Subject: Angle valve for our vacuum instruments

Hello,

We build benchtop vacuum instruments and need a normally closed solenoid angle valve for the line between the chamber and the pump. We expect to take 3,000 a year.

Both ports are KF25 to ISO 2861, one facing down and one to the side at 90°. Each sealing face is 50 mm from the crossing of the port axes. The valve hangs in the line by its two flange clamps. It may be at most 55 mm wide, seen along the side port, and 160 mm high from the lower sealing face, and may weigh at most 1 kg.

The line runs from 1 × 10⁻⁶ Pa up to atmosphere with clean air, nitrogen or argon, and the cabinet is at 5 to 60 °C. No grease may meet the vacuum. We need at least 5 L/s for air in molecular flow. Leakage may be at most 1 × 10⁻¹⁰ Pa·m³/s to the outside and 1 × 10⁻⁹ across the shut seat.

The valve must open against 1 bar from either side. It must stay shut against 1 bar from either side, also when air is let in suddenly, and it must shut by itself if power fails. It may stay open for weeks.

Our controller gives 24 V for 150 ms and then 6 V for as long as the valve is open, both within 10%. The valve must be fully open before the 24 V ends, and may never draw more than 7 A. We wire it to our own terminal strip, so please give it two loose leads at least 200 mm long.

Our service people want to change the electrical part without breaking the vacuum, and to reach the seat and seals with the body still clamped in the line.

Regards

**Design reasoning**

## What one bar does to the seat

I take a 21.5 x 1.5 O-ring on a flat seat with a 21.5 mm bore. It seals on a 23 mm circle, so one bar pushes with π/4 × 23² × 0.1 = 42 N. Squeezing the ring by 20% takes an estimated 45 N.

The poppet lifts 4 mm. The ring then hangs 3.7 mm above the seat and leaves π × 23 × 3.7 = 267 mm², against 363 mm² in the bore. Matching the bore would take 1.3 mm more stroke, and the magnet would have to start from a wider gap. I estimate 6.7 L/s against the 5 asked, so I keep 4 mm, subject to a flow test.

## Cancelling the pressure

| Question | Chosen | Alternative | Why it loses |
|---|---|---|---|
| One bar on the poppet | Balanced | Plain poppet, stronger spring and coil | The spring needs 45 + 42 = 87 N, and opening adds 42 N. The worst load rises from about 70 to 145 N. Even at 7 A that takes nearly twice the copper section: about 170 mm high, or 0.1 kg more copper in a wider coil, before any iron |
| What balances it | Bellows | Piston with a sliding ring | The ring rubs in the vacuum without grease |
| Where the armature runs | In the vacuum, in a welded tube | In air, inside the bellows | With both ports pumped down, the atmosphere pushes on the poppet with 42 N |
| Body metal | Aluminium | Stainless steel | About 74 cm³ weighs 0.20 kg or 0.59 kg; steel brings the valve to 1.2 kg |
| Cover screws | In the corners | On the middles of the sides | The same walls make the body 64 mm wide |

The bellows has a mean diameter of 23 mm, equal to the seal circle. A hollow stem connects its inside to the bottom port. Pressure from either port then cancels, to within an estimated 3 N.

## Shutting without steel on the seat

The closing spring has 1.6 mm wire, a 14.9 mm mean diameter and 12 working coils: 70,000 × 1.6⁴ / (8 × 14.9³ × 12) = 1.44 N/mm. Compressed from 70 to 32.8 mm, it gives 54 N. That exceeds the 42 N of a sudden bar below the poppet, before the bellows has filled.

The plunger lands on a PEEK guide bush. This stop leaves the poppet's rim 0.15 mm above the seat, so the ring's squeeze is set by metal and PEEK lengths. The ring sits in a dovetail with a 1.2 mm throat, narrower than its cord. A separate retainer forms the inner flank, and both corners are vented.

## Pulling 4 mm and then holding on 6 V

The coil has 565 turns of 0.53 mm wire, 4.2 Ω. It draws 24 / 4.22 = 5.7 A, or 6.3 A with the supply 10% high; at 5 °C the copper's lower resistance makes that 6.7 A. Holding takes 6² / 4.22 = 8.5 W cold.

The poles are cones at 40° to the axis. When shut they are 4.3 mm apart along the axis but only 4.3 × sin 40° = 2.8 mm face to face. A PEEK sleeve on the plunger's tip runs in the core as the upper bearing. It is also the opening stop and keeps the poles 0.3 mm apart, so that remanence should not hold the valve open. The plunger is 0.2 mm clear of its tube all round.

I estimate a pull of 104 N cold. The tightest point comes 0.3 mm up, where the ring no longer helps: with a hot coil and low supply I expect 75 N against 70 N.

## A coil that lifts off

The coil slides over the welded tube and is kept by a spring clip in the core's groove. A 45 N wave washer presses it up against the clip. Pulling the clip frees the coil with the vacuum intact.

Four M4 screws hold the bonnet. It bears on the tube base alone, with a 0.25 mm seam above the body, and so clamps both static joints metal to metal. Their rings are squeezed (1.5 − 1.15) / 1.5 = 23%.

## Pieces, materials and processes at 3,000 a year

| Pieces | Material | Process and what it asks |
|---|---|---|
| Body | Aluminium 6063-T6 | Hollow extrusion, milled, turned: one outline along its height |
| Bonnet | Aluminium 6063-T6 | Milled from flat bar: all features from above or below |
| Poppet, retainer, bellows flange | Stainless 316L | Turned: grooves open to a bore or rim |
| Bellows | Stainless 316L | Hydroformed from drawn tube: thin weld lips on its neighbours |
| Stem, stem guide | Stainless 304 | Turned; stem ground |
| Guide tube | Stainless 304, non-magnetic | Drawn, reamed, ground: shoulders on its neighbours locate both ends |
| Closing spring | Stainless 304 | Coiled |
| Plunger, core, tube base | Stainless 430, magnetic | Turned from annealed bar: each pole cone in one chucking with its bore |
| Guide bush, stop sleeve | PEEK | Bush moulded, then its seat and bearing turned; sleeve turned |
| Bobbin | PBT-GF30 | Moulded: draft |
| Winding | Enamelled copper | Machine wound |
| Terminals | Brass C260, tinned | Stamped flat |
| Yoke, flux plate | Steel DC01 (at 4 mm sold hot rolled, as DD11), zinc plated | Laser cut; yoke bent |
| Coil case | Epoxy moulding compound | Transfer moulded over the coil: draft both ways |
| Potting | Cast epoxy | Poured: pocket open upwards |
| Grommet | NBR | Compression moulded |
| Rating plate | Aluminium 5052-H32 | Laser cut, painted |
| Clip | Stainless 301 | Laser cut, loop bent |

Bought: four M4 x 12 screws, three FKM O-rings, the wave washer and AWG20 leads with 125 °C insulation, since I estimate up to 106 °C in the coil.

## Order of assembly

1. Weld the bellows to poppet and bellows flange. Weld core, guide tube and tube base. Helium-test both.
2. Press and weld the stem into the plunger, and press in the stop sleeve.
3. Hold poppet and flange in a jig. Fit spring, guide and bush, then weld the stem to the poppet with the plunger lying on the bush; this sets the ring's squeeze. Add the retainer and the seat ring.
4. Lower this insert into the body on its O-ring. Add the tube O-ring, tube unit, bonnet and screws.
5. Wind the bobbin, fit terminals and iron, and mould the case. Thread the grommet on the leads, solder and pot them, and slide it in.
6. Add wave washer, coil, rating plate and clip.

## Check against the brief

| Target | Verdict |
|---|---|
| KF25 ports, 90°, 50 mm | Met: faces, recess, taper, positions and necks. The necks are 28 mm, as the standard's tube, with a 2 mm wall; at 30 mm the wall would be 3 mm, but a close-fitting clamp might touch it |
| Width 55 mm | Met: 48 mm, loose leads aside |
| Height 160 mm | Met: 141.5 mm, over the clip's raised loop, loose leads aside |
| Mass 1 kg | Met: 0.81 kg |
| 1 × 10⁻⁶ Pa; both leak rates | To be tested |
| No grease in the vacuum | Met |
| 5 L/s | To be tested; estimate 6.7 |
| Open against 1 bar | To be tested, hot and 10% low; 75 N against 70 N is thin, so the pull must first be worked out with the coil at 106 °C and the poles' gap at its widest |
| Shut against 1 bar, also sudden | To be tested; 54 N against 42 N leaves the ring only 12 N until the bellows has filled. The filling time and the spring's least force are still to be worked out |
| Shuts on power failure | To be tested, with release from the 0.3 mm pole gap |
| Open within 150 ms | To be tested; estimate 16 to 30 ms |
| Stays open for weeks at 6 V, 5 to 60 °C | To be tested; see below |
| 7 A | Not shown yet: 6.7 A, at 5 °C and 10% high, keeps the limit if the winding is at most 4% under its 4.22 Ω. Its tolerance must be worked out and a least resistance specified |
| Leads 200 mm | Met: 270 mm outside the grommet |
| Coil changed under vacuum | Met |
| Seat and seals reached in the line | Met: coil off, four screws, insert out |

Weak spots that stay open, with what each needs before release:

- **Holding when hot.** I expect 88 N with the supply 10% low, against 74 to 82 N from spring and bellows. This is the first thing to measure. The worst case, with a coil at 106 °C and the stiffest spring, must be calculated too; if the pull doesn't cover it, the magnet must grow.
- **Bellows.** The stroke is 4 / 31 = 13% of its length, more than the tenth I would like. Its life is untested: I must calculate the stress in the folds and ask the buyer for the number of openings. If it won't last, it needs more folds.
- **Leads.** Resin and grommet hold them; the pull they bear is untested, and the buyer has yet to say how much is needed.

design.py (build123d, millimetres) builds the pieces and their assembly, and ends with product, the parts list, where each made piece names the folder of its shop programs. Its other words: bodies: what moves as one, the first standing still; joins: how the copies of a body hold; joints: a tree, each at 0 in the pose drawn; flexible: thin and springy; stops: copies that meet at the end of a range; springs: their two ends; order: each copy with the way it comes from, and how far; show: about six seconds of the product at work; stands: false if it is held, hung or bolted down; mounted: what a wall, door or bench holds; in_place: wound, tied or threaded where it sits; yearly: how many are made in a year; spec: the ratings, loads, sizes and flows of such a product; harnesses: wires and cables with their ends, holds and runs, cut to length. Part 1 of 2:

FILE: design.py
"""Solenoid high vacuum angle valve, KF25, normally closed. A bellows parts the ports and balances their pressures; a welded tube keeps the air out.
24 V for 150 ms opens it, 6 V holds it; the supply that does so, with its fuse and freewheel diode, is outside.
Heights (_Z) are taken from the bottom flange's face, valve shut."""
from math import cos, radians, sin, tan

from build123d import *


# Both ports: KF25 flange, ISO 2861
KF_D, KF_RIM, KF_TAPER = 40, 3, 15
KF_RECESS_D, KF_RECESS_H = 26.2, 2.5
PORT_REACH, PORT_D = 50, 24  # from the crossing of the axes to each face; bore
NECK_D, NECK_FILLET = 28, 1.2  # as the standard's tube, so that every clamp clears it; the wall is 2
EDGE = 0.3  # broken edges
LEAD_IN = 0.6  # where pieces are pushed together

# Body
BODY_W, CORNER, TOP_EDGE = 48, 3, 0.4
BLOCK_Z, BODY_Z = 29, 80  # underside and top of the square block
BLOCK_CONE_D = 58  # the block's corners are bevelled on a 45 degree cone from here
PANEL_W, PANEL_STEP = 33, 0.2  # sunk on three sides, proud where the port's rib is cut off
CHAMBER_D, SEAT_Z = 37, 37
SEAT_D, SEAT_LAND = 21.5, 1  # the bottom bore narrows at 45 degrees to the seat
FLANGE_D, FLANGE_T = 43, 4  # counterbore for the bellows flange
SCREW_PITCH, SCREW_D, SCREW_L, SCREW_HEAD_D, SCREW_HEAD_H, SCREW_KEY = 38, 4, 12, 7, 4, 3  # ISO 4762 M4x12, 0.8 N m with thread lock
SCREW_THREAD, TAP_DEPTH, TAP_DRILL_D, TAP_DRILL_DEPTH = 0.7, 10.5, 3.3, 13

# Bonnet
BONNET_Z = 87.5  # top face
RIB_H, RIB_COVE = 1, 1.5  # the rib's flanks are coves
SLOT_PITCH, SLOT_W = 21.5, 3.5
SLOT_D, SLOT_DEPTH = 4.2, 2.8  # round root of the slots, and its centre behind the front
CBORE_D, CBORE_H = 8, 4.2  # the heads lie just under the face
CLEAR_D = 4.5
BONNET_BORE, BONNET_RECESS_D = 25, 35
NIP = 0.25  # the seam stays open: the bonnet bears on the tube base alone, and so clamps it and the bellows flange

# Seals: FKM O-rings, bore x cord
SEAT_RING, BODY_RING, TUBE_RING = (21.5, 1.5), (37, 1.5), (26, 1.5)
GLAND_W, GLAND_H = 2.1, 1.15  # static grooves, 23% squeeze
DOVETAIL_W, DOVETAIL_H, DOVETAIL_ANGLE = 1.2, 1.05, 45  # throat, depth and flanks
DOVETAIL_LIP_R, DOVETAIL_ROOT_R = 0.15, 0.2
DOVETAIL_VENT_D, DOVETAIL_VENT_L = 1, 1.5  # from the poppet's rim into the groove's outer corner
RIM_GAP = 0.15  # shut, the plunger lies on the guide bush: 45 N squeeze the ring by 20%, and no steel meets the seat
SEAL_D = sum(SEAT_RING)

# Bellows unit: the bellows' mean diameter is the seal circle, so the 42 N of one bar cancel either way, to within 3 N
STROKE = 4
POPPET_D, POPPET_T, RIM_EDGE = 28, 4.3, 0.6
HUB_D, HUB_H = 13.1, 2  # centres the spring
LIP_T, LIP_GROOVE_W, LIP_ROOT_D = 0.6, 1, 26  # thin weld lips for both ends of the bellows
FOLDS, FOLD_DEPTH, BELLOWS_PLY, BELLOWS_L = 13, 4.7, 0.1, 31  # it is at its free length when shut
BELLOWS_OD, BELLOWS_ID = SEAL_D + FOLD_DEPTH, SEAL_D - FOLD_DEPTH
CUFF_D, CUFF_STEP = 25.7, 0.25  # bore of the bellows' cuffs, and the step that centres each
SPIGOT_D, SPIGOT_H = 36.8, 1.9  # backs the body O-ring
RETAINER_HUB_D, RETAINER_BORE, RETAINER_H = 14, 11, 2.55
RELIEF_D, RELIEF_H, VENT_D, VENT_PITCH = 21.2, 0.5, 1.5, 17  # they vent the groove's inner corner to the bottom port
SPRING_OD, SPRING_WIRE, SPRING_COILS, SPRING_FREE = 16.5, 1.6, 12, 70  # 54 N shut, more than a sudden bar under the poppet; with the bellows about 80 N open
SPRING_BORE = 17.5

# Stem and guide: the armature runs in PEEK at both ends, in the guide bush below and on the stop washer above
FIT, RUN, PRESS = 0.03, 0.06, 0.08  # play of a located round, play and interference of PEEK; all on the shaft
STEM_D, STEM_BORE = 8, 5  # hollow: it vents the bellows to the bottom port
STEM_GRIP, STEM_PRESS = 8, 0.02  # its end is pressed into the plunger, which it centres
CROSS_HOLE_D, CROSS_HOLES = 3, (8, 40)  # into the bellows, and into the room of the plunger
GUIDE_D, GUIDE_T, GUIDE_L, GUIDE_TOP_Z = 20, 2.5, 7.5, 77
BUSH_OD, BUSH_NOSE_D, BUSH_L, BUSH_BEARING_L, BUSH_RELIEF_D = 11.5, 11.3, 26.5, 6, 8.5
BUSH_HEAD_D, BUSH_CUP_D, BUSH_CUP_H = 16, 11, 4.5  # the head takes the closing blow; its cup clears the weld
BUSH_NOTCH = 2  # across the head: it passes the gas when the plunger lies there

# Magnet: it pulls in with 104 N and holds with 117 N; with the coil at 92 C and the supply 10% low, with 69 and 88 N
TUBE_OD, TUBE_ID, TUBE_PLAY, TUBE_SINK, TUBE_TOP_Z = 21.5, 20, 0.05, 1, 119.5
TUBE_EDGE = 0.1  # clears the corners of its two seats
BASE_D, BASE_T, REGISTER_H = 34, 3, 2.7  # the register stays off the floor of its bore
COLLAR_D, COLLAR_TIP_D, COLLAR_Z = 24, 23.5, 101  # the collar leads the flux in
PLUNGER_D, PLUNGER_Z, PLUNGER_L, PLUNGER_DRILL_DEPTH, PLUNGER_VENT_D = 19.6, 83.5, 33.5, 10, 3
CONE_D, CONE_TIP_D, CONE_ANGLE = 18.6, 12, 40  # conical pole faces
STOP_D, STOP_BORE, STOP_SINK, STOP_REACH = 7, 2.5, 6, 14  # the stop washer is a sleeve, pressed into the plunger, that runs in the core
STOP_GAP = 0.3  # between the poles when open; the blow shortens the sleeve by 0.25 at most
SLIP = 0.1  # play of the coil on core and collar
CORE_D, CORE_FLATS, HEAD_T = 18, 17, 1.7
GROOVE_D, GROOVE_W, GROOVE_EDGE = 13, 1.3, 0.2

# Coil
CASE_W, CASE_DEPTH, CASE_R, DRAFT = 36, 50, 1, 1  # at the parting line
CASE_Z, PARTING_Z, CASE_TOP_Z = 88.5, 130, 137.5
PAD_W, PAD_H, PAD_Z, PAD_TOP_Z, PAD_BEVEL = 18.5, 1.9, 92.5, 134.5, 1.3
GATE_W, GATE_H, GATE_PROUD = 31, 1.4, 0.2  # stub of the film gate
SEAM_H, SEAM_PROUD = 0.3, 0.1  # the mould's parting line
PLATE_W, PLATE_DEPTH, PLATE_T, PLATE_PLAY = 28.6, 43.6, 0.5, 0.4
SKIN = 1.5  # resin under and over the iron
YOKE_T, YOKE_W, YOKE_INSIDE, YOKE_BEND_R = 4, 32, 38, 2.5
TOE_IN = 0.35  # degrees: the legs bear on the flux plate, whatever the bend strays, until the resin holds them
NOTCH_W, NOTCH_PLAY, NOTCH_Z = 10, 0.4, 125  # the rear notch passes tongue and terminals
BOBBIN_BORE, BOBBIN_D, CHEEK_D, CHEEK_T, CHEEK_TAPER, CHEEK_R = 21.8, 24, 36, 1.7, 0.2, 0.5
FOOT_D, FOOT_DEPTH, FOOT_H = 26.2, 7.7, 8.8  # the bobbin steps out over the collar, by two layers of wire
TONGUE_W, TONGUE_T, TONGUE_ROOT_Y, TONGUE_Y = NOTCH_W - NOTCH_PLAY, 3, 17, 23  # it keys the bobbin to the yoke
WIRE_SLOT_W, WIRE_SLOT_H = 1.2, 1  # the wire's start leaves through the upper cheek, clear of the layers
WINDING_D, WIRE_D, TURNS = 35.5, 0.53, 565  # ten nested layers and a wrap of tape, 4.2 ohms
WIRE_FLAT = 0.03  # its ends are pressed onto the terminals, and soldered
TERMINAL_T, TERMINAL_W, TERMINAL_PITCH, TERMINAL_Y, TERMINAL_END_Y = 0.6, 3, 5, 19.5, 28
TANG_Y, TANG_W, TANG_H = 21, 2, 2.2
BARB, BARB_Z = 0.25, 0.9  # barbs that bite into the bobbin
BOSS_W, BOSS_H, BOSS_Y = 14, 10, 32  # lead outlet
POCKET_W, POCKET_H, POCKET_Y = 10.5, 6, 24.5
GROMMET_L, GROMMET_LIP, GROMMET_GRIP, LEAD_GRIP = 2, 1, 0.6, 0.4  # its plug is short, so that the potting takes the ends of the insulation too
GROMMET_MOUTH_R = 0.5  # the leads are threaded in and bend over round edges
WAVE_OD, WAVE_ID, WAVE_T, WAVE_H, WAVE_BORE = 29.6, 24.7, 0.4, 1.5, 30  # 45 N wave washer under the coil

# Leads: red and black, with cut ends for the user's supply
LEAD_WIRE = "AWG20 600 V"  # stranded and tinned, UL 3271: cross-linked for 125 C, as the coil runs hot
LEAD_D, LEAD_L = 2.55, 270  # across the insulation, and long outside the grommet
LEAD_AMPS = 1.6  # to hold, cold and with the supply 10% high; the pulse is four times that
FORK_W, FORK_L = 1.1, 3  # each terminal ends in a fork, which holds the lead's stripped end for soldering
SOLDER_D, SOLDER_BACK = 1.6, 1  # the joint, and its place behind the fork's tips

# Clip
CLIP_T, CLIP_D, CLIP_ARM, CLIP_R = 1, 21, 2.2, 0.8
THROAT_W, THROAT_X = 12.4, -9  # narrower than the groove, so that it snaps on
FLARE_L, FLARE_ANGLE = 5.5, 25
LOOP_SLOT, LOOP_X = 3.4, 13.3  # the loop's slot, and the centre of its end in the flat
LOOP_BEND_X, LOOP_ANGLE, LOOP_BEND_R, LOOP_K = 10.5, 35, 4, 0.5

# Worked out
HALF = BODY_W / 2
FRONT_Y = -HALF - PANEL_STEP
BONNET_T = BONNET_Z - BODY_Z - NIP
RECESS_H = BASE_T - NIP
TAPER_Z = SEAT_Z - SEAT_LAND - (PORT_D - SEAT_D) / 2
LEDGE_Z = BODY_Z - FLANGE_T
POPPET_Z = SEAT_Z + RIM_GAP
CUFF_Z = POPPET_Z + POPPET_T  # the bellows stands here
FLOOR_Z = CUFF_Z + CUFF_STEP  # and the spring here
LIP_Z = CUFF_Z + BELLOWS_L
GUIDE_SEAT_Z = GUIDE_TOP_Z - GUIDE_T  # the spring's upper seat
SPRING_L = GUIDE_SEAT_Z - FLOOR_Z
BUSH_HEAD_H = PLUNGER_Z - GUIDE_TOP_Z
STEM_Z = POPPET_Z + RETAINER_H
STEM_L = PLUNGER_Z + STEM_GRIP - STEM_Z
CONE_H = (CONE_D - CONE_TIP_D) / 2 / tan(radians(CONE_ANGLE))
PLUNGER_RIM = PLUNGER_L - CONE_H * (PLUNGER_D - CONE_TIP_D) / (CONE_D - CONE_TIP_D)
STOP_L = STOP_SINK + STOP_GAP + STOP_REACH
POLE_Z = PLUNGER_Z + PLUNGER_L + STROKE + STOP_GAP - CONE_H
TUBE_Z = COLLAR_Z - TUBE_SINK
GROOVE_Z = CASE_TOP_Z + CLIP_T - GROOVE_W
CORE_TOP_Z = CASE_TOP_Z + CLIP_T + HEAD_T
PLATE_Z = CASE_TOP_Z - PLATE_T
YOKE_Z, YOKE_TOP_Z = CASE_Z + SKIN, PLATE_Z - SKIN
BOBBIN_Z, FLUX_Z = YOKE_Z + YOKE_T, YOKE_TOP_Z - YOKE_T
BOBBIN_L = FLUX_Z - BOBBIN_Z
COIL_STOP_Z = FLUX_Z - (GROOVE_W - CLIP_T) / 2  # pressed down onto this shoulder of the core, the coil holds the clip level with its groove
TONGUE_Z = FLUX_Z - CHEEK_T + CHEEK_TAPER  # its underside
LEAD_Z = TONGUE_Z - TERMINAL_W / 2
FORK_Y, POTTING_Y = TERMINAL_END_Y - FORK_L, BOSS_Y - GROMMET_L  # the fork's root, and the resin's level
LEAD_X = (TERMINAL_PITCH / 2, -TERMINAL_PITCH / 2)  # red, black
WAVE_SINK = WAVE_H - (CASE_Z - BONNET_Z)
LOOP_ALLOWANCE = radians(LOOP_ANGLE) * (LOOP_BEND_R + LOOP_K * CLIP_T)
PLUNGER_POINT = tan(radians(20))  # slope of a 140 degree drill's point
MOULD_TAPER = 2 * tan(radians(DRAFT))  # of a moulded round's diameter
FLANK = tan(radians(DOVETAIL_ANGLE))
MOUTH_W = DOVETAIL_W - 2 * DOVETAIL_LIP_R * (1 / tan(radians(45 - DOVETAIL_ANGLE / 2)) - 1)  # between the dovetail's lips before they are rounded
KF_BACK = KF_RIM + (KF_D - NECK_D) / 2 * tan(radians(KF_TAPER))
SIDE_PORT = Plane((0, -PORT_REACH, PORT_REACH), x_dir=(1, 0, 0), z_dir=(0, 1, 0))
SCREW_PLACES = [(x * SCREW_PITCH / 2, y * SCREW_PITCH / 2) for x, y in ((-1, -1), (1, -1), (1, 1), (-1, 1))]
SLOT_PLACES = [(side * SLOT_PITCH / 2, -HALF + SLOT_DEPTH) for side in (-1, 1)]
STANDING = (Align.CENTER, Align.CENTER, Align.MIN)


def section(points):
    """Half section of a round piece, from (diameter, height) points; a third number rounds that corner."""
    with BuildSketch(Plane.XZ) as sketch:
        Polygon(*[(d / 2, z) for d, z, *_ in points], align=None)
        for d, z, radius in [point for point in points if len(point) == 3]:
            fillet(sketch.vertices().sort_by_distance((d / 2, z))[0], radius)
    return sketch.sketch.face()


def square_outline(front):
    """The square section of body and bonnet, anticlockwise; front lists the points between its front corners."""
    side = [(HALF, -HALF + CORNER), (HALF, -PANEL_W / 2), (HALF - PANEL_STEP, -PANEL_W / 2 + PANEL_STEP),
            (HALF - PANEL_STEP, PANEL_W / 2 - PANEL_STEP), (HALF, PANEL_W / 2), (HALF, HALF - CORNER)]
    return [(-HALF + CORNER, -HALF), *front, (HALF - CORNER, -HALF), *side, *[(-y, x) for x, y in side], *[(-x, -y) for x, y in side]]


BLOCK_OUTLINE = square_outline([(-PANEL_W / 2, -HALF), (-PANEL_W / 2, FRONT_Y), (PANEL_W / 2, FRONT_Y), (PANEL_W / 2, -HALF)])


def kf_port(length, depth):
    """A KF25 flange on its neck, and the bore through it, with the sealing face on z = 0."""
    with BuildPart() as stub:
        with BuildSketch(Plane.XZ) as sketch:
            Polygon((0, 0), (KF_D / 2 - EDGE, 0), (KF_D / 2, EDGE), (KF_D / 2, KF_RIM), (NECK_D / 2, KF_BACK), (NECK_D / 2, length),
                    (PANEL_W / 2 - 0.1, length), (PANEL_W / 2 - 0.1, length + 1), (0, length + 1), align=None)
            fillet([v for v in sketch.vertices() if abs(v.X - NECK_D / 2) < 0.01], NECK_FILLET)
        revolve(axis=Axis.Z)
    with BuildPart() as bore:
        revolve(section([(0, 0), (KF_RECESS_D + 2 * EDGE, 0), (KF_RECESS_D, EDGE), (KF_RECESS_D, KF_RECESS_H),
                         (PORT_D, KF_RECESS_H), (PORT_D, depth), (0, depth)]), Axis.Z)
    return stub.part, bore.part


def make_body():
    bottom_stub, bottom_bore = kf_port(BLOCK_Z, TAPER_Z)
    side_stub, side_bore = kf_port(PORT_REACH + FRONT_Y, PORT_REACH)
    gland_d = BODY_RING[0] + 2 * GLAND_W
    with BuildPart() as body:
        with BuildSketch(Plane.XY.offset(BLOCK_Z)):
            Polygon(*BLOCK_OUTLINE, align=None)
        extrude(amount=BODY_Z - BLOCK_Z)
        chamfer(body.edges().group_by(Axis.Z)[-1], TOP_EDGE)
        revolve(section([(BLOCK_CONE_D, BLOCK_Z), (BLOCK_CONE_D + 10, BLOCK_Z), (BLOCK_CONE_D + 10, BLOCK_Z + 5)]), Axis.Z, mode=Mode.SUBTRACT)
        add([bottom_stub, SIDE_PORT * side_stub])
        add([bottom_bore, SIDE_PORT * side_bore], mode=Mode.SUBTRACT)
        # Throat, chamber with the seat as its floor, O-ring step and counterbore
        revolve(section([(0, TAPER_Z), (PORT_D, TAPER_Z), (SEAT_D, SEAT_Z - SEAT_LAND), (SEAT_D, SEAT_Z), (CHAMBER_D, SEAT_Z),
                         (CHAMBER_D, LEDGE_Z - GLAND_H), (gland_d, LEDGE_Z - GLAND_H), (gland_d, LEDGE_Z),
                         (FLANGE_D, LEDGE_Z), (FLANGE_D, BODY_Z), (0, BODY_Z)]), Axis.Z, mode=Mode.SUBTRACT)
        with Locations(*[(x, y, BODY_Z) for x, y in SCREW_PLACES]):
            Hole(SCREW_D / 2, TAP_DEPTH)
            Hole(TAP_DRILL_D / 2, TAP_DRILL_DEPTH)
    return body.part


def bonnet_outline():
    rib_w = SLOT_PITCH - SLOT_W
    with BuildSketch() as outline:
        Polygon(*square_outline([]), align=None)
        with Locations((0, -HALF)):
            Rectangle(rib_w, 2 * RIB_H)
        with Locations((0, -HALF - RIB_COVE)), GridLocations(rib_w, 0, 2, 1):
            Circle(RIB_COVE, mode=Mode.SUBTRACT)
        with Locations(*SLOT_PLACES):
            Circle(SLOT_D / 2, mode=Mode.SUBTRACT)
            Rectangle(SLOT_W, SLOT_DEPTH, align=(Align.CENTER, Align.MAX), mode=Mode.SUBTRACT)
    return outline.sketch


def make_bonnet():
    with BuildPart() as bonnet:
        extrude(bonnet_outline(), amount=BONNET_T)
        chamfer(bonnet.edges().group_by(Axis.Z)[-1], EDGE)
        Cylinder(BONNET_RECESS_D / 2, RECESS_H, align=STANDING, mode=Mode.SUBTRACT)
        with Locations((0, 0, BONNET_T)):
            CounterBoreHole(BONNET_BORE / 2, WAVE_BORE / 2, WAVE_SINK)
            with Locations(*SCREW_PLACES):
                CounterBoreHole(CLEAR_D / 2, CBORE_D / 2, CBORE_H)
    return bonnet.part


def make_poppet():
    """z = 0 is the rim, which carries the dovetail's outer flank."""
    mouth, lip, top, relief = SEAL_D + MOUTH_W, POPPET_T - LIP_T, POPPET_T + HUB_H, DOVETAIL_H + RELIEF_H
    with BuildPart() as poppet:
        revolve(section([(mouth, 0, DOVETAIL_LIP_R), (POPPET_D - 2 * RIM_EDGE, 0), (POPPET_D, RIM_EDGE), (POPPET_D, lip - LIP_GROOVE_W), (LIP_ROOT_D, lip - LIP_GROOVE_W),
                         (LIP_ROOT_D, lip), (POPPET_D, lip), (POPPET_D, POPPET_T), (CUFF_D - SLIP, POPPET_T), (CUFF_D - SLIP, POPPET_T + CUFF_STEP),
                         (HUB_D, POPPET_T + CUFF_STEP), (HUB_D, top - EDGE), (HUB_D - 2 * EDGE, top),
                         (STEM_D + 2 * LEAD_IN, top), (STEM_D, top - LEAD_IN), (STEM_D, RETAINER_H), (RETAINER_HUB_D, RETAINER_H), (RETAINER_HUB_D, relief),
                         (RELIEF_D, relief), (RELIEF_D, DOVETAIL_H), (mouth + 2 * DOVETAIL_H * FLANK, DOVETAIL_H, DOVETAIL_ROOT_R)]), Axis.Z)
        with Locations(Plane.ZX.shift_origin((0, 0, DOVETAIL_H)).offset(POPPET_D / 2)):
            Hole(DOVETAIL_VENT_D / 2, DOVETAIL_VENT_L)
    return poppet.part


def make_retainer():
    """Disc whose conical rim is the dovetail's inner flank; z = 0 is level with the poppet's rim."""
    mouth, hub = SEAL_D - MOUTH_W, RETAINER_HUB_D - FIT
    with BuildPart() as retainer:
        revolve(section([(RETAINER_BORE, 0), (mouth, 0, DOVETAIL_LIP_R), (mouth - 2 * DOVETAIL_H * FLANK, DOVETAIL_H), (hub, DOVETAIL_H),
                         (hub, RETAINER_H - EDGE), (hub - 2 * EDGE, RETAINER_H), (RETAINER_BORE, RETAINER_H)]), Axis.Z)
        with GridLocations(VENT_PITCH, 0, 2, 1):
            Hole(VENT_D / 2)
    return retainer.part


def make_bellows():
    """Each end turns in to a flat cuff, which is welded to its lip."""
    with BuildPart() as bellows:  # the room of its round, hydroformed folds
        Cylinder(BELLOWS_OD / 2, BELLOWS_L, align=STANDING)
        Hole(BELLOWS_ID / 2)
        with Locations((0, 0, 0), (0, 0, BELLOWS_L)):
            Cylinder(CUFF_D / 2, 2 * (CUFF_STEP + SLIP), mode=Mode.SUBTRACT)
    return bellows.part


def make_bellows_flange():
    """z = 0 lies on the body's ledge."""
    rim, gland_d = FLANGE_D - SLIP, TUBE_RING[0] + 2 * GLAND_W
    lip, seat, floor = LIP_Z - LEDGE_Z, GUIDE_SEAT_Z - LEDGE_Z, GUIDE_TOP_Z - LEDGE_Z
    with BuildPart() as flange:
        revolve(section([(SPRING_BORE, lip - CUFF_STEP), (CUFF_D - SLIP, lip - CUFF_STEP), (CUFF_D - SLIP, lip), (POPPET_D, lip), (POPPET_D, lip + LIP_T),
                         (LIP_ROOT_D, lip + LIP_T), (LIP_ROOT_D, -SPIGOT_H), (SPIGOT_D - 2 * EDGE, -SPIGOT_H), (SPIGOT_D, EDGE - SPIGOT_H), (SPIGOT_D, 0),
                         (rim - 2 * EDGE, 0), (rim, EDGE), (rim, FLANGE_T), (gland_d, FLANGE_T), (gland_d, FLANGE_T - GLAND_H),
                         (TUBE_RING[0], FLANGE_T - GLAND_H), (TUBE_RING[0], floor), (GUIDE_D, floor), (GUIDE_D, seat), (SPRING_BORE, seat)]), Axis.Z)
    return flange.part


def make_stem():
    """z = 0 is the poppet's end."""
    journal, grip = STEM_D - RUN, STEM_D + STEM_PRESS
    with BuildPart() as stem:
        revolve(section([(STEM_BORE, 0), (journal - 2 * EDGE, 0), (journal, EDGE), (journal, STEM_L - STEM_GRIP), (grip, STEM_L - STEM_GRIP),
                         (grip, STEM_L - LEAD_IN), (grip - LEAD_IN, STEM_L), (STEM_BORE, STEM_L)]), Axis.Z)
        with Locations(*[Plane.XZ.shift_origin((0, 0, z)) for z in CROSS_HOLES]):
            Hole(CROSS_HOLE_D / 2)
    return stem.part


def make_guide():
    """Upper seat of the spring, and holder of the bush; z = 0 is the top face."""
    rim = GUIDE_D - FIT
    with BuildPart() as guide:
        revolve(section([(BUSH_OD + 2 * EDGE, 0), (rim, 0), (rim, EDGE - GUIDE_T), (rim - 2 * EDGE, -GUIDE_T), (HUB_D, -GUIDE_T),
                         (HUB_D, EDGE - GUIDE_L), (HUB_D - 2 * EDGE, -GUIDE_L), (BUSH_OD, -GUIDE_L), (BUSH_OD, -EDGE)]), Axis.Z)
    return guide.part


def make_bush():
    """z = 0 is the top of the head, on which the plunger lands."""
    seat, seat_end, bearing = BUSH_OD + PRESS, -BUSH_HEAD_H - GUIDE_L, BUSH_BEARING_L - BUSH_L
    with BuildPart() as bush:
        revolve(section([(BUSH_CUP_D + MOULD_TAPER * BUSH_CUP_H, 0), (BUSH_HEAD_D - MOULD_TAPER * BUSH_HEAD_H, 0, EDGE), (BUSH_HEAD_D, -BUSH_HEAD_H), (seat, -BUSH_HEAD_H),
                         (seat, seat_end + LEAD_IN), (BUSH_NOSE_D, seat_end), (BUSH_NOSE_D, EDGE - BUSH_L), (BUSH_NOSE_D - 2 * EDGE, -BUSH_L), (STEM_D, -BUSH_L), (STEM_D, bearing),
                         (BUSH_RELIEF_D, bearing + LEAD_IN), (BUSH_RELIEF_D - MOULD_TAPER * (bearing + BUSH_CUP_H), -BUSH_CUP_H), (BUSH_CUP_D, -BUSH_CUP_H, LEAD_IN)]), Axis.Z)
        Box(BUSH_NOTCH, BUSH_HEAD_D, 2 * BUSH_NOTCH, mode=Mode.SUBTRACT)
    return bush.part


def make_spring():
    with BuildPart() as spring:
        Cylinder(SPRING_OD / 2, SPRING_L, align=STANDING)
        Hole(SPRING_OD / 2 - SPRING_WIRE)
    return spring.part


def make_plunger():
    pocket, point = PLUNGER_L - STOP_SINK, PLUNGER_DRILL_DEPTH + (STEM_D - PLUNGER_VENT_D) / 2 * PLUNGER_POINT
    with BuildPart() as plunger:
        revolve(section([(STEM_D, 0), (PLUNGER_D - 2 * EDGE, 0), (PLUNGER_D, EDGE), (PLUNGER_D, PLUNGER_RIM), (CONE_TIP_D, PLUNGER_L), (STOP_D, PLUNGER_L),
                         (STOP_D, pocket), (PLUNGER_VENT_D, pocket), (PLUNGER_VENT_D, point), (STEM_D, PLUNGER_DRILL_DEPTH)]), Axis.Z)
    return plunger.part


def make_stop_washer():
    seat, journal = STOP_D + PRESS, STOP_D - RUN
    with BuildPart() as washer:
        revolve(section([(STOP_BORE, 0), (seat - 2 * EDGE, 0), (seat, LEAD_IN), (seat, STOP_SINK - LEAD_IN), (journal, STOP_SINK),
                         (journal, STOP_L - EDGE), (journal - 2 * EDGE, STOP_L), (STOP_BORE, STOP_L)]), Axis.Z)
    return washer.part


def make_core():
    """z = 0 is the rim of the pole face."""
    d, spigot, body, floor = CORE_D - SLIP, TUBE_ID - FIT, TUBE_OD - TUBE_PLAY, CONE_H + STOP_REACH
    shoulder, neck, groove, top = (z - POLE_Z for z in (TUBE_TOP_Z, COIL_STOP_Z, GROOVE_Z, CORE_TOP_Z))
    with BuildPart() as core:
        revolve(section([(0, floor), (STOP_D, floor), (STOP_D, CONE_H + EDGE), (STOP_D + 2 * EDGE, CONE_H), (CONE_TIP_D, CONE_H), (CONE_D, 0),
                         (spigot, 0), (spigot, shoulder), (body, shoulder), (body, neck - EDGE), (body - 2 * EDGE, neck), (d, neck),
                         (d, groove - GROOVE_EDGE), (d - 2 * GROOVE_EDGE, groove), (GROOVE_D, groove), (GROOVE_D, groove + GROOVE_W),
                         (d - 2 * GROOVE_EDGE, groove + GROOVE_W), (d, groove + GROOVE_W + GROOVE_EDGE), (d, top - EDGE), (d - 2 * EDGE, top), (0, top)]), Axis.Z)
        with Locations((0, 0, groove + GROOVE_W / 2)), GridLocations(CORE_FLATS + CORE_D, 0, 2, 1):
            Box(CORE_D, CORE_D, top, align=STANDING, mode=Mode.SUBTRACT)
    return core.part


def make_tube():
    with BuildPart() as tube:
        Cylinder((TUBE_OD - TUBE_PLAY) / 2, TUBE_TOP_Z - TUBE_Z, align=STANDING)
        Hole(TUBE_ID / 2)
        chamfer(tube.edges().filter_by(GeomType.CIRCLE), TUBE_EDGE)
    return tube.part


def make_tube_base():
    """z = 0 is the sealing face."""
    register, collar, step, top = TUBE_RING[0] - FIT, COLLAR_D - SLIP, BOBBIN_Z - BODY_Z, COLLAR_Z - BODY_Z
    with BuildPart() as base:
        revolve(section([(TUBE_ID, LEAD_IN - REGISTER_H), (TUBE_ID + 2 * LEAD_IN, -REGISTER_H), (register - LEAD_IN, -REGISTER_H), (register, LEAD_IN - REGISTER_H),
                         (register, 0), (BASE_D, 0), (BASE_D, BASE_T - EDGE), (BASE_D - 2 * EDGE, BASE_T), (collar, BASE_T), (collar, step),
                         (COLLAR_TIP_D, step + LEAD_IN), (COLLAR_TIP_D, top), (TUBE_OD, top), (TUBE_OD, top - TUBE_SINK), (TUBE_ID, top - TUBE_SINK)]), Axis.Z)
    return base.part


def barrel():
    """The face that the wire is wound on, from the lower cheek to the upper."""
    return [(d, z, CHEEK_R) for d, z in ((FOOT_D, CHEEK_T), (FOOT_D, FOOT_H), (BOBBIN_D, FOOT_H), (BOBBIN_D, BOBBIN_L - CHEEK_T))]


def bobbin_bore():
    """From the top down: it widens all the way, so that one pin fills it when the case is moulded."""
    return [(BOBBIN_BORE, BOBBIN_L), (BOBBIN_BORE + MOULD_TAPER / 2 * (BOBBIN_L - FOOT_DEPTH), FOOT_DEPTH), (COLLAR_D - MOULD_TAPER / 2 * FOOT_DEPTH, FOOT_DEPTH), (COLLAR_D, 0)]


def make_bobbin():
    tongue = TONGUE_Z - BOBBIN_Z
    with BuildPart() as bobbin:
        revolve(section([(CHEEK_D, 0), (CHEEK_D, CHEEK_T - CHEEK_TAPER), *barrel(), (CHEEK_D, tongue), (CHEEK_D, BOBBIN_L), *bobbin_bore()]), Axis.Z)
        with BuildSketch(Plane.YZ):  # the lower cheek clears the yoke's bends
            RectangleRounded(YOKE_INSIDE, 2 * BOBBIN_L, YOKE_BEND_R + CHEEK_R, align=(Align.CENTER, Align.MIN))
        extrude(amount=CHEEK_D, both=True, mode=Mode.INTERSECT)
        # Tongue with a slot for each terminal, and the slot for the wire's start
        with Locations((0, TONGUE_ROOT_Y, tongue)):
            Box(TONGUE_W, TONGUE_Y - TONGUE_ROOT_Y, TONGUE_T, align=(Align.CENTER, Align.MIN, Align.MIN))
        with Locations((0, TANG_Y, tongue)), GridLocations(TERMINAL_PITCH, 0, 2, 1):
            Box(TERMINAL_T, TANG_W, TONGUE_T, align=STANDING, mode=Mode.SUBTRACT)
        with BuildSketch(Plane.XZ.shift_origin((0, 0, BOBBIN_L - CHEEK_T)).offset(-TONGUE_Y)):
            Rectangle(WIRE_SLOT_W, 2 * WIRE_SLOT_H)
        extrude(amount=TONGUE_Y - BOBBIN_D / 2 - CHEEK_R, taper=DRAFT / 2, mode=Mode.SUBTRACT)
    return bobbin.part


def wire_ends():
    """The start, which comes along its slot, and the finish; each lies against the inner face of its terminal."""
    x, z, slot_z = (TERMINAL_PITCH - TERMINAL_T - WIRE_D) / 2 + WIRE_FLAT, LEAD_Z - BOBBIN_Z, BOBBIN_L - CHEEK_T + WIRE_SLOT_H - 0.7 * WIRE_D
    root_y, rim_y = FOOT_D / 2, CHEEK_D / 2 + WIRE_D
    with BuildLine() as start:
        FilletPolyline((0, root_y, z), (0, root_y, slot_z), (0, rim_y, slot_z), (0, rim_y, z), (x, rim_y, z), (x, TONGUE_Y, z), radius=WIRE_D)
    with BuildPart() as ends:
        with BuildSketch(start.wire() ^ 0):
            Circle(WIRE_D / 2)
        sweep(path=start.wire())
        with Locations(Plane.ZX.shift_origin((-x, 0, z)).offset(TONGUE_ROOT_Y)):
            Cylinder(WIRE_D / 2, TONGUE_Y - TONGUE_ROOT_Y, align=STANDING)
    return ends.part


def make_winding():
    low, high = (CHEEK_T - CHEEK_TAPER * (WINDING_D - root) / (CHEEK_D - root) for root in (FOOT_D, BOBBIN_D))
    with BuildPart() as winding:
        revolve(section([*barrel(), (WINDING_D, BOBBIN_L - high), (WINDING_D, low)]), Axis.Z)
        add(wire_ends())
    return winding.part


def terminal_outline():
    """Bar from the wire's end to a fork for the lead, with a barbed tang for the bobbin; x runs to the rear from the coil's axis."""
    h, half = TERMINAL_W / 2, TANG_W / 2
    prong = [(FORK_Y, FORK_W / 2), (TERMINAL_END_Y - EDGE, FORK_W / 2), (TERMINAL_END_Y, FORK_W / 2 + EDGE), (TERMINAL_END_Y, h)]
    flank = [(half, h), (half, h + BARB_Z), (half + BARB, h + BARB_Z), (half - BARB, h + TANG_H)]
    tang = [(TANG_Y + x, z) for x, z in flank] + [(TANG_Y - x, z) for x, z in reversed(flank)]
    return [(TERMINAL_Y, -h), *[(x, -z) for x, z in reversed(prong)], *prong, *tang, (TERMINAL_Y, h)]


def make_terminal():
    with BuildPart() as terminal:
        with BuildSketch():
            Polygon(*terminal_outline(), align=None)
        extrude(amount=TERMINAL_T)
    return terminal.part


def make_yoke():
    height, leg_y = YOKE_TOP_Z - YOKE_Z, YOKE_INSIDE / 2 + YOKE_T / 2
    with BuildPart() as yoke:
        with BuildSketch(Plane.YZ):
            with Locations((0, height)):
                RectangleRounded(YOKE_INSIDE + 2 * YOKE_T, 2 * height, YOKE_BEND_R + YOKE_T)
                RectangleRounded(YOKE_INSIDE, 2 * (height - YOKE_T), YOKE_BEND_R, mode=Mode.SUBTRACT)
                Rectangle(2 * YOKE_INSIDE, height, align=(Align.CENTER, Align.MIN), mode=Mode.SUBTRACT)
        extrude(amount=YOKE_W / 2, both=True)
        with Locations((0, -leg_y, FLUX_Z - YOKE_Z), (0, leg_y, NOTCH_Z - YOKE_Z)):
            Box(NOTCH_W, 2 * YOKE_T, height, align=STANDING, mode=Mode.SUBTRACT)
        Hole(COLLAR_D / 2)
    return yoke.part


def make_flux_plate():
    with BuildPart() as plate:
        with BuildSketch():
            Rectangle(YOKE_W, YOKE_INSIDE)
            Rectangle(NOTCH_W - NOTCH_PLAY, YOKE_INSIDE / 2 + YOKE_T, align=(Align.CENTER, Align.MAX))
            with Locations((0, TONGUE_ROOT_Y - NOTCH_PLAY / 2)):
                Rectangle(NOTCH_W, YOKE_T, align=(Align.CENTER, Align.MIN), mode=Mode.SUBTRACT)
            Circle(CORE_D / 2, mode=Mode.SUBTRACT)
        extrude(amount=YOKE_T)
    return plate.part


def coil_bore():
    """The way for collar, tube and core through case, yoke, bobbin and flux plate."""
    with BuildPart() as bore:
        revolve(section([(0, PLATE_Z), (CORE_D + PLATE_PLAY, PLATE_Z), (CORE_D + PLATE_PLAY, YOKE_TOP_Z), (CORE_D, YOKE_TOP_Z), (CORE_D, FLUX_Z),
                         *[(d, BOBBIN_Z + z) for d, z in bobbin_bore()], (COLLAR_D, YOKE_Z), (COLLAR_D + PLATE_PLAY, YOKE_Z),
                         (COLLAR_D + PLATE_PLAY, CASE_Z), (0, CASE_Z)]), Axis.Z)
    return bore.part


def coil_insert():
    """The room of yoke, flux plate, wound bobbin and terminals, which the case is moulded over."""
    with BuildPart() as insert:
        with Locations((0, 0, YOKE_Z)):
            add(make_yoke())
        with Locations((0, 0, FLUX_Z)):
            add(make_flux_plate())
            Box(NOTCH_W, YOKE_INSIDE / 2 + YOKE_T, YOKE_T, align=(Align.CENTER, Align.MAX, Align.MIN))
        with Locations((0, 0, BOBBIN_Z)):
            add([make_bobbin(), wire_ends()])
            Cylinder(WINDING_D / 2, BOBBIN_L, align=STANDING)
        with Locations((0, TONGUE_Y / 2, TONGUE_Z)):
            Box(NOTCH_W, TONGUE_Y, TONGUE_T + SLIP, align=STANDING)
        with Locations(*TERMINAL_PLACES):
            add(make_terminal())
        add(coil_bore(), mode=Mode.SUBTRACT)
    return insert.part


def drafted(width, depth, corner, low, high, y=0):
    """A block that is widest at the case's parting line."""
    with BuildPart() as block:
        with BuildSketch(Plane.XY.offset(PARTING_Z)) as outline:
            with Locations((0, y)):
                RectangleRounded(width, depth, corner) if corner else Rectangle(width, depth)
        extrude(outline.sketch, amount=high - PARTING_Z, taper=DRAFT)
        extrude(outline.sketch, amount=PARTING_Z - low, dir=(0, 0, -1), taper=DRAFT)
    return block.part


def case_outside():
    with BuildPart() as pads:  # they cover the winding where it bulges
        add(drafted(CASE_W + 2 * PAD_H, PAD_W, 0, PAD_Z, PAD_TOP_Z))
        ends = pads.edges().filter_by(Axis.Y).group_by(Axis.Z)
        chamfer(ends[0] + ends[-1], PAD_BEVEL)
    with BuildPart() as case:
        add(drafted(CASE_W, CASE_DEPTH, CASE_R + 0.5, CASE_Z, CASE_TOP_Z))
        rims = case.edges().group_by(Axis.Z)
        fillet(rims[0] + rims[-1], CASE_R / 2)
        add(pads.part)
        add(drafted(BOSS_W, BOSS_Y, CASE_R, LEAD_Z - BOSS_H / 2, LEAD_Z + BOSS_H / 2, BOSS_Y / 2))
        with BuildSketch(Plane.XZ.offset(CASE_DEPTH / 2 + GATE_PROUD)) as gate:
            with Locations((0, PARTING_Z - GATE_H / 2)):
                Rectangle(GATE_W, GATE_H)
            fillet(gate.vertices().group_by(Axis.Y)[0], GATE_H / 2)
        extrude(amount=-1)
        with BuildSketch(Plane.XY.offset(PARTING_Z)):
            RectangleRounded(CASE_W, CASE_DEPTH, CASE_R + 0.5)
            Rectangle(CASE_W + 2 * PAD_H, PAD_W)
            offset(amount=SEAM_PROUD)
        extrude(amount=-SEAM_H)
        with Locations((0, 0, PLATE_Z)):
            Box(PLATE_W + PLATE_PLAY, PLATE_DEPTH + PLATE_PLAY, PLATE_T, align=STANDING, mode=Mode.SUBTRACT)
    return case.part


def lead_pocket():
    with BuildPart() as pocket:
        with BuildSketch(Plane.XZ.offset(-BOSS_Y)):
            with Locations((0, LEAD_Z)):
                SlotOverall(POCKET_W, POCKET_H)
        extrude(amount=BOSS_Y - POCKET_Y, taper=DRAFT / 2)
    return pocket.part


def make_coil_case():
    with BuildPart() as case:
        add(case_outside())
        add([coil_insert(), coil_bore(), lead_pocket()], mode=Mode.SUBTRACT)
    return case.part


def make_potting():
    """Resin round the solder joints and the ends of the insulation: it anchors the leads and bonds the grommet."""
    with BuildPart() as potting:
        add(lead_pocket())
        split(bisect_by=Plane.XZ.offset(-POTTING_Y))
        with Locations(*TERMINAL_PLACES):
            add(make_terminal(), mode=Mode.SUBTRACT)
        with Locations(*[Plane.ZX.shift_origin((x, 0, LEAD_Z)).offset(POTTING_Y) for x in LEAD_X]):
            CounterBoreHole(SOLDER_D / 2, LEAD_D / 2, POTTING_Y - TERMINAL_END_Y, POTTING_Y - FORK_Y)
    return potting.part


def make_grommet():
    """z = 0 lies on the outlet's face; the plug points down."""
    with BuildPart() as grommet:
        with BuildSketch():
            SlotOverall(POCKET_W + GROMMET_GRIP, POCKET_H + GROMMET_GRIP)
        extrude(amount=-GROMMET_L)
        chamfer(grommet.edges().group_by(Axis.Z)[0], LEAD_IN)
        with BuildSketch():
            SlotOverall(POCKET_W + 2 * GROMMET_LIP, POCKET_H + 2 * GROMMET_LIP)
        extrude(amount=GROMMET_LIP)
        with GridLocations(TERMINAL_PITCH, 0, 2, 1):
            Hole((LEAD_D - LEAD_GRIP) / 2)
        fillet(grommet.edges(Select.LAST).filter_by(GeomType.CIRCLE), GROMMET_MOUTH_R)
    return grommet.part


def make_rating_plate():
    with BuildPart() as plate:
        with BuildSketch():
            RectangleRounded(PLATE_W, PLATE_DEPTH, PLATE_T)
            Circle((CORE_D + PLATE_PLAY) / 2, mode=Mode.SUBTRACT)
        extrude(amount=PLATE_T)
    return plate.part


def clip_blank():
    """Two arms round the core's groove, flared at the throat and joined by a loop."""
    throat, flare = Vector(THROAT_X, THROAT_W / 2), Vector(-FLARE_L, 0).rotate(Axis.Z, -FLARE_ANGLE)
    arm = Vector(0, CLIP_ARM)
    tip = throat + flare + arm.rotate(Axis.Z, -FLARE_ANGLE)
    with BuildSketch() as blank:
        Circle(CLIP_D / 2)
        SlotCenterPoint((LOOP_X / 2, 0), (LOOP_X, 0), LOOP_SLOT + 2 * CLIP_ARM)
        Polygon((0, throat.Y), (0, throat.Y + CLIP_ARM), throat + arm + Vector(CLIP_ARM * tan(radians(FLARE_ANGLE / 2)), 0), tip, throat + flare, throat, align=None)
        mirror(about=Plane.XZ)
        Circle(GROOVE_D / 2, mode=Mode.SUBTRACT)
        SlotCenterPoint((LOOP_X / 2, 0), (LOOP_X, 0), LOOP_SLOT, mode=Mode.SUBTRACT)
        Rectangle(CLIP_D, THROAT_W, align=(Align.MAX, Align.CENTER), mode=Mode.SUBTRACT)
        fillet([v for v in blank.vertices() if v.X < LOOP_BEND_X], CLIP_R)
    return blank.sketch


def make_clip():
    blank, end_x = clip_blank(), LOOP_BEND_X + LOOP_ALLOWANCE
    hinge = Axis((LOOP_BEND_X, 0, CLIP_T + LOOP_BEND_R), (0, -1, 0))
    with BuildPart() as loop:
        extrude(blank, amount=CLIP_T)
        split(bisect_by=Plane.YZ.offset(end_x))
    with BuildPart() as clip:
        extrude(blank, amount=CLIP_T)
        split(bisect_by=Plane.YZ.offset(LOOP_BEND_X), keep=Keep.BOTTOM)
        revolve(clip.faces().group_by(Axis.X)[-1], hinge, LOOP_ANGLE)
        add(loop.part.translate((-LOOP_ALLOWANCE, 0, 0)).rotate(hinge, LOOP_ANGLE))
    return clip.part


def make_o_ring(bore, cord):
    with BuildPart() as ring:
        Torus((bore + cord) / 2, cord / 2)
    return ring.part


def make_screw():
    with BuildPart() as screw:
        Cylinder(SCREW_HEAD_D / 2, SCREW_HEAD_H, align=STANDING)
        with Locations((0, 0, -SCREW_L)):
            Cylinder(SCREW_D / 2, SCREW_L, align=STANDING)
        rims = screw.edges().filter_by(GeomType.CIRCLE).sort_by(Axis.Z)
        chamfer([rims[0], rims[-1]], SCREW_D / 10)
        with BuildSketch(Plane.XY.offset(SCREW_HEAD_H)):
            RegularPolygon(SCREW_KEY / 2, 6, major_radius=False)
        extrude(amount=-0.55 * SCREW_HEAD_H, mode=Mode.SUBTRACT)
    return screw.part


def make_wave_washer():
    wave, turns = (WAVE_H - WAVE_T) / 2, [radians(a) for a in range(0, 360, 10)]
    rims = [Edge.make_spline([(d / 2 * cos(a), d / 2 * sin(a), wave + wave * cos(3 * a)) for a in turns], periodic=True) for d in (WAVE_ID, WAVE_OD)]
    with BuildPart() as washer:
        extrude(Face.make_surface_from_curves(*rims), amount=WAVE_T, dir=(0, 0, 1))
    return washer.part

TERMINAL_PLACES = [Plane.YZ.shift_origin((0, 0, LEAD_Z)).offset(side * TERMINAL_PITCH / 2 - TERMINAL_T / 2).location for side in (1, -1)]

if __name__ == "__main__":
    screw, terminal = make_screw(), make_terminal()
    assembly = Compound(children=[
        Location((0, 0, 0)) * make_body(),  # Body-1
        Location((0, 0, BODY_Z + NIP)) * make_bonnet(),  # Bonnet-1
        *[Location((x, y, BONNET_Z - CBORE_H)) * screw for x, y in SCREW_PLACES],  # Screw
        Location((0, 0, POPPET_Z)) * make_poppet(),  # Poppet-1
        Location((0, 0, POPPET_Z)) * make_retainer(),  # Seal retainer-1
        Location((0, 0, SEAT_Z + (RIM_GAP + DOVETAIL_H) / 2)) * make_o_ring(*SEAT_RING),  # Seat O-ring-1
        Location((0, 0, CUFF_Z)) * make_bellows(),  # Bellows-1
        Location((0, 0, LEDGE_Z)) * make_bellows_flange(),  # Bellows flange-1
        Location((0, 0, LEDGE_Z - GLAND_H / 2)) * make_o_ring(*BODY_RING),  # Body O-ring-1
        Location((0, 0, BODY_Z - GLAND_H / 2)) * make_o_ring(*TUBE_RING),  # Tube O-ring-1
        Location((0, 0, STEM_Z)) * make_stem(),  # Stem-1
        Location((0, 0, GUIDE_TOP_Z)) * make_guide(),  # Stem guide-1
        Location((0, 0, PLUNGER_Z)) * make_bush(),  # Guide bush-1
        Location((0, 0, FLOOR_Z)) * make_spring(),  # Closing spring-1
        Location((0, 0, PLUNGER_Z)) * make_plunger(),  # Plunger-1
        Location((0, 0, PLUNGER_Z + PLUNGER_L - STOP_SINK)) * make_stop_washer(),  # Stop washer-1
        Location((0, 0, POLE_Z)) * make_core(),  # Core-1
        Location((0, 0, TUBE_Z)) * make_tube(),  # Guide tube-1
        Location((0, 0, BODY_Z)) * make_tube_base(),  # Tube base-1
        Location((0, 0, CASE_Z - WAVE_H)) * make_wave_washer(),  # Wave washer-1
        Location((0, 0, BOBBIN_Z)) * make_bobbin(),  # Bobbin-1
        Location((0, 0, BOBBIN_Z)) * make_winding(),  # Winding-1
        *[place * terminal for place in TERMINAL_PLACES],  # Terminal
        Location((0, 0, YOKE_Z)) * make_yoke(),  # Yoke-1
        Location((0, 0, FLUX_Z)) * make_flux_plate(),  # Flux plate-1
        Location((0, 0, 0)) * make_coil_case(),  # Coil case-1
        Location((0, 0, 0)) * make_potting(),  # Potting-1
        Location((0, BOSS_Y, LEAD_Z), (-90, 0, 0)) * make_grommet(),  # Grommet-1
        Location((0, 0, PLATE_Z)) * make_rating_plate(),  # Rating plate-1
        Location((0, 0, CASE_TOP_Z)) * make_clip(),  # Clip-1
    ])

UP, DOWN, REAR = [0, 0, 1], [0, 0, -1], [0, 1, 0]

# The leads are shipped in a loose hank: out to the side, back in a loop, round their own roots and out again
RED_HANK = [(9, 49, 127), (26, 59, 127), (42, 54, 129), (60, 47, 135), (69, 44, 144), (67, 42, 157), (52, 39, 161), (36, 40, 155),
            (16, 36, 146), (2, 37, 139), (-3, 40, 129), (6, 43, 119), (16, 48, 122), (28, 53, 130), (48, 61, 130), (67, 66, 133)]
BLACK_HANK = [(7, 46, 131), (24, 55, 128), (41, 51, 128), (59, 43, 131), (68, 41, 137), (69, 39, 151), (53, 40, 158), (37, 42, 153),
              (19, 40, 147), (1, 37, 142), (-5, 37, 130), (3, 39, 122), (15, 46, 126), (30, 51, 132), (52, 58, 131), (66, 63, 133)]
HANK_STEP = 5  # between the points that a lead is bent along


def rounded(vector):
    return [round(value, 2) for value in vector]


def lead(colour, net, terminal, x, hank):
    """A flying lead: soldered into its terminal's fork, potted, gripped by the grommet, and open at its far end."""
    inside, outside = Vector(x, POTTING_Y, LEAD_Z), Vector(x, BOSS_Y + GROMMET_LIP, LEAD_Z)
    way = Spline(inside, outside, *hank)
    points = [rounded(way.position_at(GROMMET_L + GROMMET_LIP + along, PositionMode.LENGTH)) for along in range(HANK_STEP, LEAD_L, HANK_STEP)]
    return {"name": f"{colour.title()} lead", "after": "Coil case-1",
            "ends": {"coil": {"on": terminal, "by": "solder", "at": [x, TERMINAL_END_Y - SOLDER_BACK, LEAD_Z], "out": REAR},
                     "supply": {"by": "open", "at": list(hank[-1]), "out": rounded(-(way % 1))}},
            "holds": {"grommet": {"by": "Grommet-1", "at": rounded((inside + outside) / 2), "along": REAR, "after": "Grommet-1"}},
            "runs": [["coil", POTTING_Y - TERMINAL_END_Y, "grommet"], {"via": ["grommet", LEAD_L, *points, "supply"], "dressed": True}],
            "wires": [[net, "supply.1", "coil.1", f"{LEAD_WIRE} {colour}", LEAD_AMPS]]}


product = {
    "name": "Solenoid high vacuum angle valve KF25, 24 V DC",
    "yearly": 3000,
    "pieces": {
        "Body": {"folder": "body", "material": "aluminium 6063-T6", "finish": "aluminium"},
        "Bonnet": {"folder": "bonnet", "material": "aluminium 6063-T6", "finish": "aluminium"},
        "Poppet": {"folder": "poppet", "material": "stainless steel 316L", "finish": "stainless steel"},
        "Seal retainer": {"folder": "retainer", "material": "stainless steel 316L", "finish": "stainless steel"},
        "Bellows": {"folder": "bellows", "material": "stainless steel 316L", "finish": "stainless steel"},
        "Bellows flange": {"folder": "bellows_flange", "material": "stainless steel 316L", "finish": "stainless steel"},
        "Stem": {"folder": "stem", "material": "stainless steel 304", "finish": "stainless steel"},
        "Stem guide": {"folder": "guide", "material": "stainless steel 304", "finish": "stainless steel"},
        "Guide bush": {"folder": "bush", "material": "PEEK", "finish": "#b9a98c plastic"},
        "Closing spring": {"folder": "spring", "material": "stainless steel 304", "finish": "stainless steel"},
        "Plunger": {"folder": "plunger", "material": "stainless steel 430", "finish": "stainless steel"},
        "Stop washer": {"folder": "stop_washer", "material": "PEEK", "finish": "#b9a98c plastic"},
        "Core": {"folder": "core", "material": "stainless steel 430", "finish": "stainless steel"},
        "Guide tube": {"folder": "tube", "material": "stainless steel 304", "finish": "stainless steel"},
        "Tube base": {"folder": "tube_base", "material": "stainless steel 430", "finish": "stainless steel"},
        "Bobbin": {"folder": "bobbin", "material": "PBT-GF30", "finish": "white plastic"},
        "Winding": {"folder": "winding", "material": "copper winding", "finish": "copper"},
        "Terminal": {"folder": "terminal", "material": "brass C260", "finish": "tin"},
        "Yoke": {"folder": "yoke", "material": "steel DC01", "finish": "zinc steel"},
        "Flux plate": {"folder": "flux_plate", "material": "steel DC01", "finish": "zinc steel"},
        "Coil case": {"folder": "coil_case", "material": "epoxy moulding compound", "finish": "black plastic"},
        "Potting": {"folder": "potting", "material": "cast epoxy", "finish": "black plastic"},
        "Grommet": {"folder": "grommet", "material": "rubber NBR", "finish": "black rubber"},
        "Rating plate": {"folder": "rating_plate", "material": "aluminium 5052-H32", "finish": "white paint"},
        "Clip": {"folder": "clip", "material": "stainless spring steel 301", "finish": "stainless steel"},
        "Screw": {"bought": "ISO4762 M4x12", "material": "stainless steel 304", "finish": "stainless steel"},
        "Seat O-ring": {"bought": "ORING 21.5x1.5 FKM 60 Shore A", "material": "rubber FKM"},
        "Body O-ring": {"bought": "ORING 37x1.5", "material": "rubber FKM"},
        "Tube O-ring": {"bought": "ORING 26x1.5", "material": "rubber FKM"},
        "Wave washer": {"bought": "wave spring washer for bearing 6200, 29.6 x 24.7 x 0.4, 45 N", "material": "spring steel", "finish": "bright steel", "grams": 0.7, "flexible": True},
    },
    "bodies": {"frame": ["Body-1"], "armature": ["Poppet-1", "Seal retainer-1", "Seat O-ring-1", "Stem-1", "Plunger-1", "Stop washer-1"]},
